Laboratories and builders of vacuum equipment need to cut a small pump or gauge off from its line without venting the rest. They need a hand-operated right-angle shut-off valve for high vacuum. It replaces a pipe elbow, so its two ports must meet existing pipework. The valve hangs in the line in any attitude, carried only by the pipe clamps.

Users shut it by turning clockwise, sometimes hard, and often leave it part open to throttle the flow. It must stay where it is left. No lubricant may reach the vacuum. Users also want a way to search for leaks with helium while the valve is in the line. It works indoors, a few times a day.

| Need | Target or limit |
|---|---|
| Yearly volume | 1,200 |
| Factory cost | 150 euros at most |
| Ports | ISO 2861 KF25: flange 40 mm, recess 26.2 mm, back taper 15°, neck 28 mm at most |
| Port positions | At 90°, each face 50 mm from the crossing of the axes |
| Room along one port's axis, from its face | 160 mm, open or shut |
| Room across that axis | 70 mm wide; 35 mm on the side away from the other port |
| Mass | 1.2 kg at most |
| Pressure | 10⁻⁶ Pa to 2 bar absolute, on either side when shut |
| Helium leak rate | 2 × 10⁻⁹ mbar L/s at most, through the seat and to the room |
| Conductance open, air, molecular flow | 10 L/s at least, from a large vessel |
| Torque to shut, even when the lubricant has dried | 1.5 N m at most |
| Misuse at either end of travel | 5 N m |
| Turns from shut to open | 7 at most |
| Bake-out | 80 °C |
| Life | 10,000 cycles |

# The design

## What the vacuum and the hand ask for

The bore comes first. A straight 25 mm pipe, 100 mm long, passes 12.1 × 2.5³ / 10 = 19 L/s; in series with its entry (57 L/s) that makes 14 L/s. A 20 mm bore passes only 9.7 L/s before its entry and the bend are counted, so the bore is 25 mm.

A seat ring on a 30 mm circle sees 0.2 MPa × 709 mm² = 142 N at 2 bar. I allow another 400 N to squeeze the ring, an estimate still to be tested. The drive must therefore push 540 N.

The other load case is a user who leans on the handle at 5 N m when the valve is already at a stop. That sets the strength of the drive.

## A lifting disc behind a metal bellows

The disc lifts off a flat floor, in line with the bottom port, and gas leaves sideways. A lift of a quarter of the bore, 6.25 mm, would only equal the bore's area. I take 10 mm, which opens π × 25 × 10 = 785 mm² against the bore's 491 mm².

The stem could slide through a greased O-ring. That is cheap, but each stroke of a 12 mm stem would carry π × 12 × 10 = 377 mm² of greased surface from air into vacuum. A bellows keeps thread, grease and bearings on the air side. An edge-welded bellows would be shorter, but each of its folds has to be welded, and the 150 euro limit speaks against that. A formed one needs only its two end welds, and the height allows it.

The bellows is 316L, 30 mm outside and 21 mm inside, with 17 folds of 0.1 mm sheet and a free length of 38.5 mm. It works from 31.3 mm open to 41.3 mm shut, 0.81 to 1.07 of its free length. That is 0.6 mm a fold, kept small for the 10,000 cycles. One bar across a 4.5 mm fold gives at most 0.1 × (4.5/0.1)² / 2 = 100 MPa.

## A knob that turns without rising

A spindle that turns and rises with the knob would fit, at 154 mm of the 160. It needs a swivel at the disc, though, welded inside the bellows where nobody can grease it. Instead the knob turns a captive brass nut, the drive sleeve, and the stem rises without turning. A left-hand thread then makes clockwise shut.

M12 × 1.75 gives 10 / 1.75 = 5.7 turns; a 1 mm pitch would need ten. Its lead angle is 2.9°, below the friction angle of greased brass on steel (about 5°), so it holds any setting in any attitude, to within 0.35 mm of lost motion.

Dry, with friction of 0.15 in the thread and 0.1 on the washers at 11 mm radius, shutting takes 540 N × (1.23 + 1.10) mm = 1.26 N m. Greased it takes about 0.8 N m. The sleeve's collar runs between two PTFE-faced washers with 0.2 mm of end play, under a threaded retainer.

## Keeping twist out of the bellows

Thread friction tries to turn the stem. A 5 mm dowel through the stem slides in a 5.06 mm slot in the bonnet, with about 0.03 mm of play after coating. At 14.5 mm radius that is 0.12°. I estimate the bellows at 9 N m per degree, still to be tested. The twist then puts about 1.1 N m, or 16 MPa of shear, into its inner wall. The top plate has no key, so it takes its angle from the slot before it is clamped.

## Metal stops for a hard hand

With fresh grease, 5 N m becomes about 3.5 kN in the stem.

- **Shut:** the seat ring touches 0.85 mm early, then the disc lands metal to metal. If its inner land carried everything on 56 mm², that would be 63 MPa on the aluminium floor.
- **Open:** the stem's shoulder meets the flange of a bronze guide bush before the bellows is over-compressed. The flange bears on the plate over 34 mm², at 103 MPa.
- **Screws:** four M3 screws at 0.9 N m clamp with about 1.5 kN each. The total of 6 kN exceeds the 3.5 kN.

## Two rubber seals and two welds

The seat ring is 26.5 × 3.55 mm in a dovetail 2.7 mm deep. It is squeezed 24% and fills 82% of the groove. The 3 mm mouth keeps it in place when the disc lifts.

The bonnet ring is 47 × 2 mm in a 1.5 mm step, squeezed 25%. The bonnet stands 0.3 mm off the body, so the screws always clamp the top plate. Both rings are FKM, for the 80 °C bake.

Each end of the bellows is welded at its rim to a lip 0.5 mm thick. The inside breathes through a 1.5 mm hole in the plate and a 2.5 mm bore in the bonnet, which also serves the helium test.

## A light body at 1,200 a year

The body holds 118 cm³ of metal: 0.32 kg in aluminium, 0.93 kg in stainless. Stainless would take the valve to 1.6 kg. A body welded from thin steel tube would be lighter than that, but adds vacuum seams to weld and test. A casting needs a mould and risks porosity under the seals. I cut the body from an extruded 6061-T6 T profile, whose leg becomes the side port.

The ports are turned and the outside hard anodised first. Chamber, seat, bores and flange faces are cut afterwards and stay bare, because anodising holds gas. The chamber is 55 mm wide under a 48 mm mouth, which leaves 8.5 mm round the 38 mm disc.

The bonnet is milled from aluminium, with a turned boss. Knob, cap, sleeve, stem, retainer, disc and top plate are turned from bar. Disc and plate are 316L to suit the bellows welds; stem and retainer are 304.

## What is bought

O-rings, thrust washers, flanged bush, dowel, four M3 × 16 screws and an M6 dog-point set screw are catalogue parts. The M3 screws carry 300 MPa from tightening, so they must be cold-worked class 70.

## Building the sealed insert first

1. Press the bush into the top plate, slide the plate onto the stem and press in the dowel.
2. Add the bellows, screw on the disc, weld both rims, clean and helium test.
3. Fit both rings and lower the insert into the body.
4. Lower the bonnet with the dowel in its slot, then tighten the screws crosswise.
5. Add lower washer, greased sleeve, upper washer and retainer.
6. Press the cap into the knob, fit the knob and lock it with the set screw.

## Check against the brief

- **Volume:** not shown; every made piece is cut from bar, plate or profile, apart from the formed bellows, but the machining, welding and test hours for 1,200 are still to be worked out.
- **Cost:** not costed. The formed bellows, catalogue parts and lack of casting moulds serve it, but quotes must show it.
- **Ports and positions:** met; 40 mm flanges, 26.2 mm recesses, 15° tapers, 28 mm necks, faces at 50 mm and 90°. The necks are at their limit, so their tolerance must be all minus, coating included.
- **Room:** met; 144.3 mm high open or shut, 61 mm wide, 30.5 mm behind the axis.
- **Mass:** met; 0.59 kg of aluminium and about 0.4 kg of other metal make 1.0 kg.
- **Pressure:** to be tested. Pressure alone puts 100 MPa in the bellows' folds, to which the travel adds, and about 1 MPa in the chamber's 3 mm wall. Whether the bellows can buckle sideways, with air inside and vacuum outside, must be worked out before release.
- **Leak rate:** to be tested on every valve, shut and open.
- **Conductance:** to be tested; I estimate 11.6 L/s with the bend and disc.
- **Torque:** to be tested; I calculate 1.26 N m dry, but that rests on the ring's estimated 400 N and on the friction assumed. Dry brass on steel can exceed 0.15, and 0.22 in the thread already reaches 1.5 N m.
- **Misuse:** met by calculation at both stops; 63 MPa on aluminium that yields at about 275, and 103 MPa on bronze that yields above 150.
- **Turns:** met; 5.7, or about 5.9 with lost motion.
- **Bake-out and life:** to be tested, after a fatigue sum for the folds under pressure and travel together.

I accept some weak spots. End play and backlash give up to a fifth of a turn of lost motion, and the knob can sink 0.2 mm. The bonnet ring's squeeze hangs on one size, the 1.5 mm step. The narrow neck leaves a 1.5 mm wall. A failed bellows means a new welded insert.

design.py (build123d, millimetres) builds the pieces and their assembly, and ends with product, the parts list, where each made piece names the folder of its shop programs. Its other words: bodies: what moves as one, the first standing still; joins: how the copies of a body hold; joints: a tree, each at 0 in the pose drawn; stops: copies that meet at the end of a range; couples: gears, screws, belts and cables; springs: their two ends; order: each copy with the way it comes from, and how far; show: about six seconds of the product at work; stands: false if it is held, hung or bolted down; mounted: what a wall, door or bench holds; yearly: how many are made in a year; spec: the ratings, loads, sizes and flows of such a product.

FILE: design.py
"""Manual KF25 right-angle high vacuum valve with a bellows-sealed stem, drawn shut."""

from math import cos, radians, tan

from build123d import *


# Ports: flange, rim, back taper and centring recess to ISO 2861 KF25
FLANGE_D, RIM, TAPER = 40, 3, 15
RECESS_D, RECESS_DEPTH = 26.2, 2.5
BORE, COLLAR_AT = 25, 7.5  # the clamp's groove lies between taper and collar
NECK_D = 28
PORT = 50  # from the crossing of the axes to each flange face
PORT_R = 0.5  # edge radius
NECK_AT = RIM + (FLANGE_D - NECK_D) / 2 * tan(radians(TAPER))

# Body: anodised outside; flange faces, bores, chamber and seat are bare
SIDE, EDGE_R = 61, 1
BLOCK_Z, BODY_TOP = 25, 84
MOUTH_D, SEAT_Z, SEAT_BREAK = 48, 30, 0.3
CHAMBER_D, CHAMBER_TOP = 55, 76  # wider than its mouth, so that gas passes freely round the open disc
PLATE_D, PLATE_SUNK = 57, 2  # the top plate lies this deep in both body and bonnet
NIP = 0.3  # the bonnet stands this far off the body, so that the screws always clamp the top plate
CORD, GLAND_DEPTH, GLAND_D = 2, 1.5, 53.5  # the bonnet ring's section, and its step
BONNET_RING_D = 47  # stretched on the top plate's spigot, which carries it into the body
SCREW_SPAN = 49
SCREW_D, SCREW_PITCH, HEAD_D, HEAD_H, KEY = 3, 0.5, 5.5, 3, 2.5  # ISO 4762 M3
SCREW_L, SCREW_TAP, SCREW_DRILL = 16, 9, 12

# Drive: a captive nut and a stem that rises without turning
THREAD_D, PITCH, STROKE = 12, 1.75, 10  # M12 left hand, so that clockwise shuts
FLANK_PLAY = 0.14  # screws are cut this far under the basic pitch diameter: 6g, in 6H nuts
PLAY, BREAK, LEAD_IN = 0.06, 0.5, 1  # running clearance, chamfers of edges and of threads
GUIDE_D, GUIDE_PLAY, JOURNAL_D = 12, 0.04, 18  # the drive thread's crest is as far under size as the guide
BUSH_D, BUSH_L, BUSH_FLANGE_D, BUSH_FLANGE_T, BUSH_TIGHT = 14, 10, 16, 1, 0.03  # ISO 4379 flanged bush
PIN_D, PIN_L, PIN_AT = 5, 30, 5  # ISO 8734 hardened dowel, and its height in the bonnet
PIN_OVER = 0.01  # it is ground to m6
PIN_HOLE, PIN_MOUTH = PIN_D - 0.01, 6.5  # reamed and countersunk for a light press
WASHER_D, WASHER_T, END_PLAY = 32, 1.5, 0.2  # ISO 6525 thrust washers, their PTFE faces on the sleeve's collar

# Bonnet, from its underside
BONNET_T, CBORE_D, CLEAR_D = 12, 6, 3.4
BOSS_D, BOSS_TOP, POCKET_D = 42, 39, WASHER_D + 0.8
SLOT_W, SLOT_TOP = PIN_D + PLAY, 18  # coated, it leaves the pin 0.03 of play: the bellows can twist only a tenth of a degree
VENT_D, VENT_Z = 2.5, 6  # breather and leak test bore

# Drive sleeve, from its lower end
SPIGOT_L, COLLAR_D, COLLAR_T = 6, 26, 4
UNDERCUT_D, UNDERCUT_W = 17.5, 0.9  # lets the washers lie flat on the collar
SLEEVE_CBORE_D, SLEEVE_CBORE_L, NUT_TOP = 13, 2.5, 29  # the thread ends below the set screw
NUT_CORE = round(THREAD_D - PITCH, 1)
DOG_HOLE, DOG_SEAT = 4.1, 5  # takes the set screw's dog, and seats its shoulder

# Retainer
RETAINER_D, RETAINER_PITCH = 36, 1.5  # M36 x 1.5
RETAINER_AT, RETAINER_BORE = 30, JOURNAL_D + 0.1  # its shoulder in the bonnet; the bore allows for the thread's run-out
POCKET_FLOOR = RETAINER_AT - 2 * WASHER_T - COLLAR_T - END_PLAY
RETAINER_L = BOSS_TOP - RETAINER_AT
RELIEF_D, RELIEF_W = RETAINER_D + 0.4, 2.65
SPANNER_D, SPANNER_SPAN, SPANNER_DEPTH = 3, 26, 4

# Knob and cap, from the knob's lower end
KNOB_D, KNOB_H, KNOB_GAP, KNOB_BREAK = 50, 45.5, 2, 0.3
GRIPS, GRIP_ANGLE, GRIP_L = 9, 20, 39
GRIP_AT = KNOB_D / 2 * cos(radians(GRIP_ANGLE / 2))
SKIRT_D, SKIRT_L = 43, 26
SET_D, SET_PITCH, SET_L, SET_KEY, SET_Z = 6, 1, 16, 3, 36  # ISO 4028 M6 set screw
DOG_D, DOG_L = 4, 3  # its point, which carries the knob's torque
CAP_D, CAP_PROUD = 37.5, 0.5
CAP_T, CAP_TIGHT = 4, 0.08

# Valve disc, from its sealing face
DISC_D, DISC_T, HUB_D, HUB_TOP = 38, 5, 14, 21
RING_D, RING_CORD = 26.5, 3.55  # ISO 3601 seat ring
GROOVE_W, GROOVE_MOUTH, GROOVE_DEPTH, GROOVE_ANGLE = 6, 3, 2.7, 60  # the dovetail that keeps the ring, polished along it
GROOVE_R = (RING_D + RING_CORD) / 2
DROP_D = 6.2  # lets the cutter in from the port's side, so that the outer lip runs all round
DROP_R = GROOVE_R - (DROP_D - GROOVE_MOUTH) / 2 - 0.1
BLEED_D, BLEED_Z, BLEED_L = 1, 1.8, 2  # vents the groove's outer corner
DISC_SPAN, DISC_SPANNER_DEPTH = 14, 3  # holes for the pin spanner that tightens it on the stem
STUD_D, STUD_PITCH, STUD_L, STUD_TAP, STUD_DRILL = 8, 1.25, 12, 14, 16  # M8

# Bellows: each end is a flat flange, trimmed at a crest, and is welded at its rim to a lip of the same diameter
BELLOWS_OD, BELLOWS_ID, BELLOWS_FREE = 30, 21, 38.5
BELLOWS_PLY, BELLOWS_FOLDS = 0.1, 17
LIP_T, LIP_GAP, LIP_NECK_D = 0.5, 1.1, 26  # the gap keeps the weld's heat in the lip
CUFF_D, CUFF_L = BELLOWS_ID - 0.5, 1  # centres the end flange, and stops short of the working folds
LIP_H = LIP_GAP + LIP_T

# Top plate, from its sealing face
PLATE_T = 2 * PLATE_SUNK + NIP
PLATE_SPIGOT_D, PLATE_SPIGOT_L = MOUTH_D - 0.1, 2.5
PLATE_LOW = -PLATE_SPIGOT_L - LIP_H - CUFF_L
BREATHER_D, BREATHER_R = 1.5, 8.75  # lets the inside of the bellows breathe past the bush

# Stem, from the shoulder that bears on the disc
STEM_L, SHANK_D, PIN_LAND = 66.5, 16, 5  # the shank's upper end is the stop; the guide runs on above the pin
STEM_RELIEF_D, STEM_RELIEF_W, STUD_RELIEF_D, STUD_RELIEF_W = 9.5, 3.15, 6.2, 2

# Heights in the valve
PLATE_Z = BODY_TOP - PLATE_SUNK
BONNET_Z = BODY_TOP + NIP
BUSH_Z = PLATE_Z + PLATE_LOW - BUSH_FLANGE_T
BELLOWS_Z = SEAT_Z + DISC_T + LIP_H
BELLOWS_L = PLATE_Z - PLATE_SPIGOT_L - LIP_H - BELLOWS_Z
STEM_Z = SEAT_Z + HUB_TOP
STOP_AT = BUSH_Z - STROKE - STEM_Z
PIN_Z = BONNET_Z + PIN_AT
GUIDE_END = PIN_Z + PIN_LAND - STEM_Z
WASHER_Z = BONNET_Z + RETAINER_AT - WASHER_T
SLEEVE_Z = WASHER_Z - COLLAR_T - SPIGOT_L  # shut, the collar is pushed up against the upper washer
KNOB_Z = BONNET_Z + BONNET_T + KNOB_GAP
CAP_FLOOR = KNOB_H + CAP_PROUD - CAP_T
SLEEVE_L = KNOB_Z + CAP_FLOOR - SLEEVE_Z
DOG_AT = KNOB_Z + SET_Z - SLEEVE_Z
SET_AT = (JOURNAL_D - PLAY - DOG_SEAT + DOG_D) / 2 - DOG_L

UP = (Align.CENTER, Align.CENTER, Align.MIN)
DOWN = (Align.CENTER, Align.CENTER, Align.MAX)
CORNERS = GridLocations(SCREW_SPAN, SCREW_SPAN, 2, 2).local_locations


def rims(part, *circles):
    """The circular edges about z that have the given (diameter, height)."""
    return [e for e in part.edges().filter_by(GeomType.CIRCLE) for d, z in circles
            if abs(2 * e.radius - d) < 1e-4 and (e.arc_center - Vector(0, 0, z)).length < 1e-4]


def drill_point(d, angle=140):
    return d / 2 / tan(radians(angle / 2))


def drilled(d, depth, angle=140):
    """A blind hole with the drill's point, running down from z = 0."""
    with BuildPart(mode=Mode.PRIVATE) as hole:
        Cylinder(d / 2, depth, align=DOWN)
        with Locations((0, 0, -depth)):
            Cone(0, d / 2, drill_point(d, angle), align=DOWN)
    return hole.part


def tapped(d, pitch, thread, depth):
    with BuildPart(mode=Mode.PRIVATE) as hole:
        Cylinder(d / 2, thread, align=DOWN)
        add(drilled(round(d - pitch, 1), depth))
    return hole.part


def port(length):
    """Flange, clamp groove and collar, from the flange face at z = 0 to the block."""
    r, neck = FLANGE_D / 2, NECK_D / 2
    with BuildPart(mode=Mode.PRIVATE) as stub:
        with BuildSketch(Plane.XZ) as section:
            Polygon((RECESS_D / 2, RECESS_DEPTH), (RECESS_D / 2, 0), (r, 0), (r, RIM), (neck, NECK_AT),
                    (neck, COLLAR_AT), (r, COLLAR_AT), (r, length), (r + 1, length), (r + 1, length + 1),
                    (0, length + 1), (0, RECESS_DEPTH), align=None)
            fillet([v for v in section.vertices() if 0 < v.X < r + 0.5 and abs(v.Y - RECESS_DEPTH) > 1e-4], PORT_R)
        revolve(axis=Axis.Z)
    return stub.part


def weld_lip():
    """The thin rim that an end of the bellows is welded to, standing on z = 0."""
    with BuildPart(mode=Mode.PRIVATE) as lip:
        Cylinder(LIP_NECK_D / 2, LIP_GAP, align=UP)
        with Locations((0, 0, LIP_H)):
            Cylinder(BELLOWS_OD / 2, LIP_T, align=DOWN)
            Cylinder(CUFF_D / 2, CUFF_L, align=UP)
        chamfer(rims(lip, (CUFF_D, LIP_H + CUFF_L)), SEAT_BREAK)
    return lip.part


def make_body():
    side_port = Plane((0, -PORT, PORT), x_dir=(1, 0, 0), z_dir=(0, 1, 0))
    with BuildPart() as body:
        with BuildSketch(Plane.XY.offset(BLOCK_Z)):
            RectangleRounded(SIDE, SIDE, EDGE_R)
        extrude(amount=BODY_TOP - BLOCK_Z)
        add(port(BLOCK_Z))
        with Locations(side_port):
            add(port(PORT - SIDE / 2))
        with Locations(Plane.XY, side_port):
            Cylinder(BORE / 2, PORT, align=UP, mode=Mode.SUBTRACT)
        with Locations((0, 0, SEAT_Z)):
            Cylinder(CHAMBER_D / 2, CHAMBER_TOP - SEAT_Z, align=UP, mode=Mode.SUBTRACT)
        with Locations((0, 0, BODY_TOP)):
            Hole(MOUTH_D / 2, BODY_TOP - CHAMBER_TOP)
            Hole(GLAND_D / 2, PLATE_SUNK + GLAND_DEPTH)
            Hole(PLATE_D / 2, PLATE_SUNK)
            with Locations(*CORNERS):
                add(tapped(SCREW_D, SCREW_PITCH, SCREW_TAP, SCREW_DRILL), mode=Mode.SUBTRACT)
        chamfer(rims(body, (BORE, SEAT_Z), (MOUTH_D, PLATE_Z - GLAND_DEPTH), (PLATE_D, BODY_TOP)), SEAT_BREAK)
    return body.part


def make_bonnet():
    with BuildPart() as bonnet:
        Box(SIDE, SIDE, BONNET_T, align=UP)
        fillet(bonnet.edges().filter_by_position(Axis.Z, 1, BONNET_T), EDGE_R)
        Cylinder(BOSS_D / 2, BOSS_TOP, align=UP)
        with Locations((0, 0, BONNET_T)), Locations(*CORNERS):
            CounterBoreHole(CLEAR_D / 2, CBORE_D / 2, HEAD_H)
        with Locations((0, 0, BOSS_TOP)):
            Hole(JOURNAL_D / 2)
            Hole(POCKET_D / 2, BOSS_TOP - POCKET_FLOOR)
            Hole(RETAINER_D / 2, RETAINER_L)
        with Locations((0, 0, RETAINER_AT)):
            Cylinder(RELIEF_D / 2, RELIEF_W, align=UP, mode=Mode.SUBTRACT)
        Cylinder(PLATE_D / 2, PLATE_SUNK, align=UP, mode=Mode.SUBTRACT)
        chamfer(rims(bonnet, (BOSS_D, BOSS_TOP), (JOURNAL_D, PLATE_SUNK), (JOURNAL_D, POCKET_FLOOR)), BREAK)
        with BuildSketch():
            SlotCenterToCenter(PIN_L, SLOT_W, rotation=90)
        extrude(amount=SLOT_TOP, mode=Mode.SUBTRACT)
        with Locations(Plane((0, SIDE / 2, VENT_Z), z_dir=(0, 1, 0))):
            Hole(VENT_D / 2, (SIDE - PIN_L) / 2)
    return bonnet.part


def make_knob():
    with BuildPart() as knob:
        Cylinder(KNOB_D / 2, KNOB_H, align=UP)
        with BuildSketch(Plane.XY.offset(KNOB_H)):
            with PolarLocations(GRIP_AT, GRIPS, start_angle=90):
                Rectangle(2, 12, align=(Align.MIN, Align.CENTER))
        extrude(amount=-GRIP_L, mode=Mode.SUBTRACT)
        chamfer(knob.edges().group_by(Axis.Z)[-1], KNOB_BREAK)
        Cylinder(SKIRT_D / 2, SKIRT_L, align=UP, mode=Mode.SUBTRACT)
        with Locations((0, 0, KNOB_H)):
            Hole(JOURNAL_D / 2)
            Hole(CAP_D / 2, KNOB_H - CAP_FLOOR)
        chamfer(rims(knob, (KNOB_D, 0), (SKIRT_D, 0), (JOURNAL_D, SKIRT_L)), KNOB_BREAK)
        with Locations(Plane((0, 0, SET_Z), z_dir=(0, 1, 0))):
            Cylinder(SET_D / 2, KNOB_D / 2, align=UP, mode=Mode.SUBTRACT)
    return knob.part


def make_cap():
    with BuildPart() as cap:
        Cylinder((CAP_D + CAP_TIGHT) / 2, CAP_T, align=UP)
        chamfer(cap.edges().filter_by(GeomType.CIRCLE), BREAK)
    return cap.part


def make_sleeve():
    shank = JOURNAL_D - PLAY
    with BuildPart() as sleeve:
        Cylinder(shank / 2, SLEEVE_L, align=UP)
        with Locations((0, 0, SPIGOT_L + COLLAR_T / 2)):
            Cylinder(COLLAR_D / 2, COLLAR_T + 2 * UNDERCUT_W, mode=Mode.SUBTRACT)
            Cylinder(UNDERCUT_D / 2, COLLAR_T + 2 * UNDERCUT_W)
            Cylinder(COLLAR_D / 2, COLLAR_T)
        Hole(NUT_CORE / 2)
        Cylinder(THREAD_D / 2, NUT_TOP, align=UP, mode=Mode.SUBTRACT)
        Cylinder(SLEEVE_CBORE_D / 2, SLEEVE_CBORE_L, align=UP, mode=Mode.SUBTRACT)
        chamfer(rims(sleeve, (shank, 0), (shank, SLEEVE_L)), BREAK)
        with Locations(Plane((0, shank / 2, DOG_AT), z_dir=(0, 1, 0))):
            CounterSinkHole(DOG_HOLE / 2, DOG_SEAT / 2, shank / 2, 90)
    return sleeve.part


def make_retainer():
    with BuildPart() as retainer:
        Cylinder(RETAINER_D / 2, RETAINER_L, align=UP)
        chamfer(retainer.edges().filter_by(GeomType.CIRCLE), LEAD_IN)
        Hole(RETAINER_BORE / 2)
        chamfer(rims(retainer, (RETAINER_BORE, 0), (RETAINER_BORE, RETAINER_L)), BREAK)
        with Locations((0, 0, RETAINER_L)), PolarLocations(SPANNER_SPAN / 2, 2):
            add(drilled(SPANNER_D, SPANNER_DEPTH, 118), mode=Mode.SUBTRACT)
    return retainer.part


def make_stem():
    guide = GUIDE_D - GUIDE_PLAY
    steps = [(STUD_D, -STUD_L, -STUD_RELIEF_W), (STUD_RELIEF_D, -STUD_RELIEF_W, 0), (SHANK_D, 0, STOP_AT), (guide, STOP_AT, GUIDE_END),
             (STEM_RELIEF_D, GUIDE_END, GUIDE_END + STEM_RELIEF_W), (THREAD_D, GUIDE_END + STEM_RELIEF_W, STEM_L)]
    with BuildPart() as stem:
        for d, start, end in steps:
            with Locations((0, 0, start)):
                Cylinder(d / 2, end - start, align=UP)
        chamfer(rims(stem, (STUD_D, -STUD_L), (THREAD_D, STEM_L)), LEAD_IN)
        chamfer(rims(stem, (guide, GUIDE_END)), BREAK)
        with Locations(Plane((0, guide / 2, PIN_Z - STEM_Z), z_dir=(0, 1, 0))):
            CounterSinkHole(PIN_HOLE / 2, PIN_MOUTH / 2, GUIDE_D, 90)
    return stem.part


def make_disc():
    with BuildPart() as disc:
        Cylinder(DISC_D / 2, DISC_T, align=UP)
        with Locations((0, 0, DISC_T)):
            add(weld_lip())
        Cylinder(HUB_D / 2, HUB_TOP, align=UP)
        chamfer(rims(disc, (DISC_D, 0), (DISC_D, DISC_T), (HUB_D, HUB_TOP)), SEAT_BREAK)
        with BuildSketch(Plane.XZ):
            with Locations((GROOVE_R, GROOVE_DEPTH / 2)):
                Trapezoid(GROOVE_W, GROOVE_DEPTH, GROOVE_ANGLE, rotation=180)
                Rectangle(GROOVE_MOUTH, GROOVE_DEPTH)
        revolve(axis=Axis.Z, mode=Mode.SUBTRACT)
        with Locations((DROP_R, 0)):
            Cylinder(DROP_D / 2, GROOVE_DEPTH, align=UP, mode=Mode.SUBTRACT)
        with Locations(Plane((0, DISC_D / 2, BLEED_Z), z_dir=(0, 1, 0))):
            Hole(BLEED_D / 2, BLEED_L)
        with PolarLocations(DISC_SPAN / 2, 2, start_angle=90):
            add(drilled(SPANNER_D, DISC_SPANNER_DEPTH), rotation=(180, 0, 0), mode=Mode.SUBTRACT)
        with Locations((0, 0, HUB_TOP)):
            add(tapped(STUD_D, STUD_PITCH, STUD_TAP, STUD_DRILL), mode=Mode.SUBTRACT)
    return disc.part


def make_bellows():
    with BuildPart() as bellows:
        Cylinder(BELLOWS_OD / 2, BELLOWS_L, align=UP)
        Hole(BELLOWS_ID / 2)
    return bellows.part


def make_top_plate():
    with BuildPart() as plate:
        Cylinder((PLATE_D - PLAY) / 2, PLATE_T, align=UP)
        Cylinder(PLATE_SPIGOT_D / 2, PLATE_SPIGOT_L, align=DOWN)
        with Locations((0, 0, -PLATE_SPIGOT_L)):
            add(weld_lip(), rotation=(180, 0, 0))
        Hole(BUSH_D / 2)
        chamfer(rims(plate, (PLATE_D - PLAY, 0), (PLATE_D - PLAY, PLATE_T), (PLATE_SPIGOT_D, -PLATE_SPIGOT_L)), BREAK)
        chamfer(rims(plate, (BUSH_D, PLATE_LOW)), SEAT_BREAK)
        with Locations((0, BREATHER_R)):
            Hole(BREATHER_D / 2)
    return plate.part


def make_bush():
    with BuildPart() as bush:
        Cylinder(BUSH_FLANGE_D / 2, BUSH_FLANGE_T, align=UP)
        Cylinder((BUSH_D + BUSH_TIGHT) / 2, BUSH_L, align=UP)
        Hole(GUIDE_D / 2)
        chamfer(rims(bush, (BUSH_D + BUSH_TIGHT, BUSH_L), (GUIDE_D, 0), (GUIDE_D, BUSH_L)), SEAT_BREAK)
    return bush.part


def make_washer():
    with BuildPart() as washer:
        Cylinder(WASHER_D / 2, WASHER_T, align=UP)
        Hole(JOURNAL_D / 2)
    return washer.part


def make_o_ring(bore, cord):
    with BuildPart() as ring:
        Torus((bore + cord) / 2, cord / 2)
    return ring.part


def make_pin():
    with BuildPart() as pin:
        Cylinder((PIN_D + PIN_OVER) / 2, PIN_L, align=UP)
        chamfer(pin.edges().filter_by(GeomType.CIRCLE), BREAK)
    return pin.part


def make_screw():
    with BuildPart() as screw:
        Cylinder(HEAD_D / 2, HEAD_H, align=UP)
        Cylinder(SCREW_D / 2, SCREW_L, align=DOWN)
        chamfer(rims(screw, (HEAD_D, HEAD_H), (SCREW_D, -SCREW_L)), 0.25)
        with BuildSketch(Plane.XY.offset(HEAD_H)):
            RegularPolygon(KEY / 2, 6, major_radius=False)
        extrude(amount=-1.65, mode=Mode.SUBTRACT)
    return screw.part


def make_set_screw():
    with BuildPart() as screw:
        Cylinder(SET_D / 2, SET_L - DOG_L, align=DOWN)
        chamfer(rims(screw, (SET_D, DOG_L - SET_L)), (SET_D - DOG_D) / 2)
        Cylinder(DOG_D / 2, SET_L, align=DOWN)
        with BuildSketch():
            RegularPolygon(SET_KEY / 2, 6, major_radius=False)
        extrude(amount=-3.5, mode=Mode.SUBTRACT)
    return screw.part


if __name__ == "__main__":
    screw, washer = make_screw(), make_washer()
    assembly = Compound(children=[
        Location((0, 0, 0)) * make_body(),  # Body-1
        Location((0, 0, BONNET_Z)) * make_bonnet(),  # Bonnet-1
        *[Location((0, 0, BONNET_Z + BONNET_T - HEAD_H)) * corner * screw for corner in CORNERS],  # Bonnet screw
        Location((0, 0, PLATE_Z - GLAND_DEPTH / 2)) * make_o_ring(BONNET_RING_D, CORD),  # Bonnet O-ring-1
        Location((0, 0, PLATE_Z)) * make_top_plate(),  # Top plate-1
        Location((0, 0, BUSH_Z)) * make_bush(),  # Guide bush-1
        Location((0, 0, BELLOWS_Z)) * make_bellows(),  # Bellows-1
        Location((0, 0, SEAT_Z)) * make_disc(),  # Valve disc-1
        Location((0, 0, SEAT_Z + GROOVE_DEPTH / 2)) * make_o_ring(RING_D, RING_CORD),  # Seat O-ring-1
        Location((0, 0, STEM_Z)) * make_stem(),  # Stem-1
        Location((0, PIN_L / 2, PIN_Z), (90, 0, 0)) * make_pin(),  # Guide pin-1
        Location((0, 0, BONNET_Z + POCKET_FLOOR)) * washer,  # Thrust washer-1
        Location((0, 0, SLEEVE_Z)) * make_sleeve(),  # Drive sleeve-1
        Location((0, 0, WASHER_Z)) * washer,  # Thrust washer-2
        Location((0, 0, BONNET_Z + RETAINER_AT)) * make_retainer(),  # Retainer-1
        Location((0, 0, KNOB_Z)) * make_knob(),  # Knob-1
        Location((0, SET_AT + SET_L, KNOB_Z + SET_Z), (-90, 0, 0)) * make_set_screw(),  # Set screw-1
        Location((0, 0, KNOB_Z + CAP_FLOOR)) * make_cap(),  # Cap-1
    ])


def thread(male, d, pitch, start, end):
    return {"male": male, "d": d, "pitch": pitch, "from": [0, 0, start], "to": [0, 0, end]}


ABOVE, BELOW, BEHIND = [0, 0, 1], [0, 0, -1], [0, 1, 0]
OPEN = 360 * STROKE / PITCH
product = {
    "name": "Manual KF25 high vacuum angle valve",
    "yearly": 1200,
    "pieces": {
        "Body": {"folder": "body", "material": "aluminium 6061-T6", "finish": "grey anodised aluminium"},
        "Bonnet": {"folder": "bonnet", "material": "aluminium 6061-T6", "finish": "black anodised aluminium",
                   "threads": [thread(False, RETAINER_D, RETAINER_PITCH, RETAINER_AT + RELIEF_W, BOSS_TOP)]},
        "Knob": {"folder": "knob", "material": "aluminium 6061-T6", "finish": "grey anodised aluminium"},
        "Cap": {"folder": "cap", "material": "aluminium 6061-T6", "finish": "grey anodised aluminium"},
        "Drive sleeve": {"folder": "sleeve", "material": "brass C360", "finish": "brass",
                         "threads": [thread(False, THREAD_D, PITCH, SLEEVE_CBORE_L, NUT_TOP)]},  # cut left-handed
        "Retainer": {"folder": "retainer", "material": "stainless steel 304", "finish": "stainless steel",
                     "threads": [thread(True, RETAINER_D, RETAINER_PITCH, 0, RETAINER_L)]},
        "Stem": {"folder": "stem", "material": "stainless steel 304", "finish": "stainless steel",
                 "threads": [thread(True, THREAD_D, PITCH, GUIDE_END + STEM_RELIEF_W, STEM_L),  # cut left-handed
                             thread(True, STUD_D, STUD_PITCH, -STUD_L, -STUD_RELIEF_W)]},
        "Valve disc": {"folder": "disc", "material": "stainless steel 316L", "finish": "stainless steel",
                       "threads": [thread(False, STUD_D, STUD_PITCH, HUB_TOP - STUD_TAP, HUB_TOP)]},
        "Bellows": {"folder": "bellows", "material": "stainless steel 316L", "finish": "stainless steel"},
        "Top plate": {"folder": "top_plate", "material": "stainless steel 316L", "finish": "stainless steel"},
        "Thrust washer": {"bought": f"ISO6525 thrust washer {JOURNAL_D}x{WASHER_D}x{WASHER_T}, PTFE-faced",
                          "material": "PTFE-faced steel", "finish": "dark grey plastic"},
        "Guide bush": {"bought": f"ISO4379 flanged bush {GUIDE_D}x{BUSH_D}x{BUSH_L}", "material": "phosphor bronze", "finish": "bronze"},
        "Bonnet screw": {"bought": f"ISO4762 M{SCREW_D}x{SCREW_L}", "material": "stainless steel 304", "finish": "stainless steel"},
        "Set screw": {"bought": f"ISO4028 M{SET_D}x{SET_L} dog point set screw", "material": "stainless steel 304", "finish": "stainless steel",
                      "threads": [thread(True, SET_D, SET_PITCH, 0, DOG_L - SET_L)]},
        "Guide pin": {"bought": f"ISO8734 hardened dowel pin {PIN_D}x{PIN_L}", "material": "stainless steel 420", "finish": "stainless steel"},
        "Seat O-ring": {"bought": f"ORING {RING_D}x{RING_CORD}", "material": "rubber FKM", "finish": "black rubber"},
        "Bonnet O-ring": {"bought": f"ORING {BONNET_RING_D}x{CORD}", "material": "rubber FKM", "finish": "black rubber"},
    },
    "bodies": {
        "housing": ["Body-1"],
        "knob": ["Knob-1", "Cap-1", "Set screw-1", "Drive sleeve-1"],
        "stem": ["Stem-1", "Guide pin-1", "Valve disc-1", "Seat O-ring-1"],
    },
    "joins": [
        ["Bellows-1", "Top plate-1", "weld"],
        ["Guide bush-1", "Top plate-1", "press"],
        ["Guide pin-1", "Stem-1", "press"],
        ["Cap-1", "Knob-1", "press"],
    ],
    "joints": [
        # End play and backlash add a fifth of a turn of lost motion and let the knob sink 0.2
        {"name": "knob", "type": "hinge", "on": "housing", "moves": "knob", "at": [0, 0, KNOB_Z], "axis": ABOVE, "range": [0, OPEN]},
        {"name": "lift", "type": "slide", "on": "housing", "moves": "stem", "at": [0, 0, PIN_Z], "axis": ABOVE, "range": [0, STROKE]},
    ],
    "couples": [{"follows": "lift", "drive": "knob", "ratio": PITCH / 360, "left": True, "between": ["Stem-1", "Drive sleeve-1"]}],
    "stops": [
        {"joint": "lift", "at": 0, "between": ["Valve disc-1", "Body-1"]},
        {"joint": "lift", "at": STROKE, "between": ["Stem-1", "Guide bush-1"]},
    ],
    "springs": [{"copy": "Bellows-1", "from": ["stem", [0, 0, BELLOWS_Z]], "to": ["housing", [0, 0, BELLOWS_Z + BELLOWS_L]]}],
    "order": [
        {"group": "bushed plate", "steps": [{"put": ["Top plate-1"]}, {"put": ["Guide bush-1"], "from": BELOW, "travel": 15}]},
        {"group": "insert", "steps": [
            {"put": ["Stem-1"]},
            {"put": ["@bushed plate"], "from": ABOVE, "travel": 50},
            {"put": ["Guide pin-1"], "from": BEHIND, "travel": 25},  # pressed to a stop that centres it, before any welding
            {"put": ["Bellows-1"], "from": BELOW, "travel": 45},
            # 6.5 N m by a pin spanner, with thread locker, the stem held by its pin; then both ends of the bellows are welded and helium tested
            {"put": ["Valve disc-1"], "from": BELOW, "travel": 20},
            {"put": ["Bonnet O-ring-1"], "from": BELOW, "travel": 55},
            {"put": ["Seat O-ring-1"], "from": BELOW, "travel": 10},
        ]},
        {"put": ["Body-1"]},
        {"put": ["@insert"], "from": ABOVE, "travel": 60},
        {"put": ["Bonnet-1"], "from": ABOVE, "travel": 40},  # guide and slot greased; the slot turns the loose insert into line, untwisted
        {"put": [f"Bonnet screw-{n}" for n in (1, 2, 3, 4)], "from": ABOVE, "travel": 25},  # crosswise, to 0.9 N m
        {"put": ["Thrust washer-1"], "from": ABOVE, "travel": 25},
        {"put": ["Drive sleeve-1"], "from": ABOVE, "travel": 30},  # thread, journals and washers greased
        {"put": ["Thrust washer-2"], "from": ABOVE, "travel": 30},
        {"put": ["Retainer-1"], "from": ABOVE, "travel": 30},  # 10 N m by a tubular pin key, with thread locker
        {"group": "capped knob", "steps": [{"put": ["Knob-1"]}, {"put": ["Cap-1"], "from": ABOVE, "travel": 10}]},
        {"put": ["@capped knob"], "from": ABOVE, "travel": 40},
        {"put": ["Set screw-1"], "from": BEHIND, "travel": 20},  # its dog in the sleeve's hole, with thread locker
    ],
    "show": [{"move": {"knob": OPEN}, "seconds": 3}, {"move": {"knob": 0}, "seconds": 3}],
    "stands": False,
    "mounted": ["Body-1"],  # by the pipe clamps on its two flanges
    "spec": {
        "size": [SIDE, PORT + SIDE / 2, KNOB_Z + KNOB_H + CAP_PROUD],
        "work": [{"drive": "knob", "by": "hand", "out": "lift", "travel": STROKE, "newtons": 540}],
        # The knob shuts with 0.8 N m greased and 1.3 dry; 5 is a hand's full torque against a stop
        # The rating is high vacuum to 2 bar absolute: 2 bar across the seat, 1 bar across walls and bellows
        "loads": [{"in": "Body-1", "bar": 2}, {"joint": "knob", "newton_metres": 5}],
        "flows": [{"of": "air", "bar": 2, "in": [0, 0, 5], "out": [0, 5 - PORT, PORT],
                   "open": {"knob": OPEN}, "shut": {"knob": 0}, "bore": 24}],
    },
}
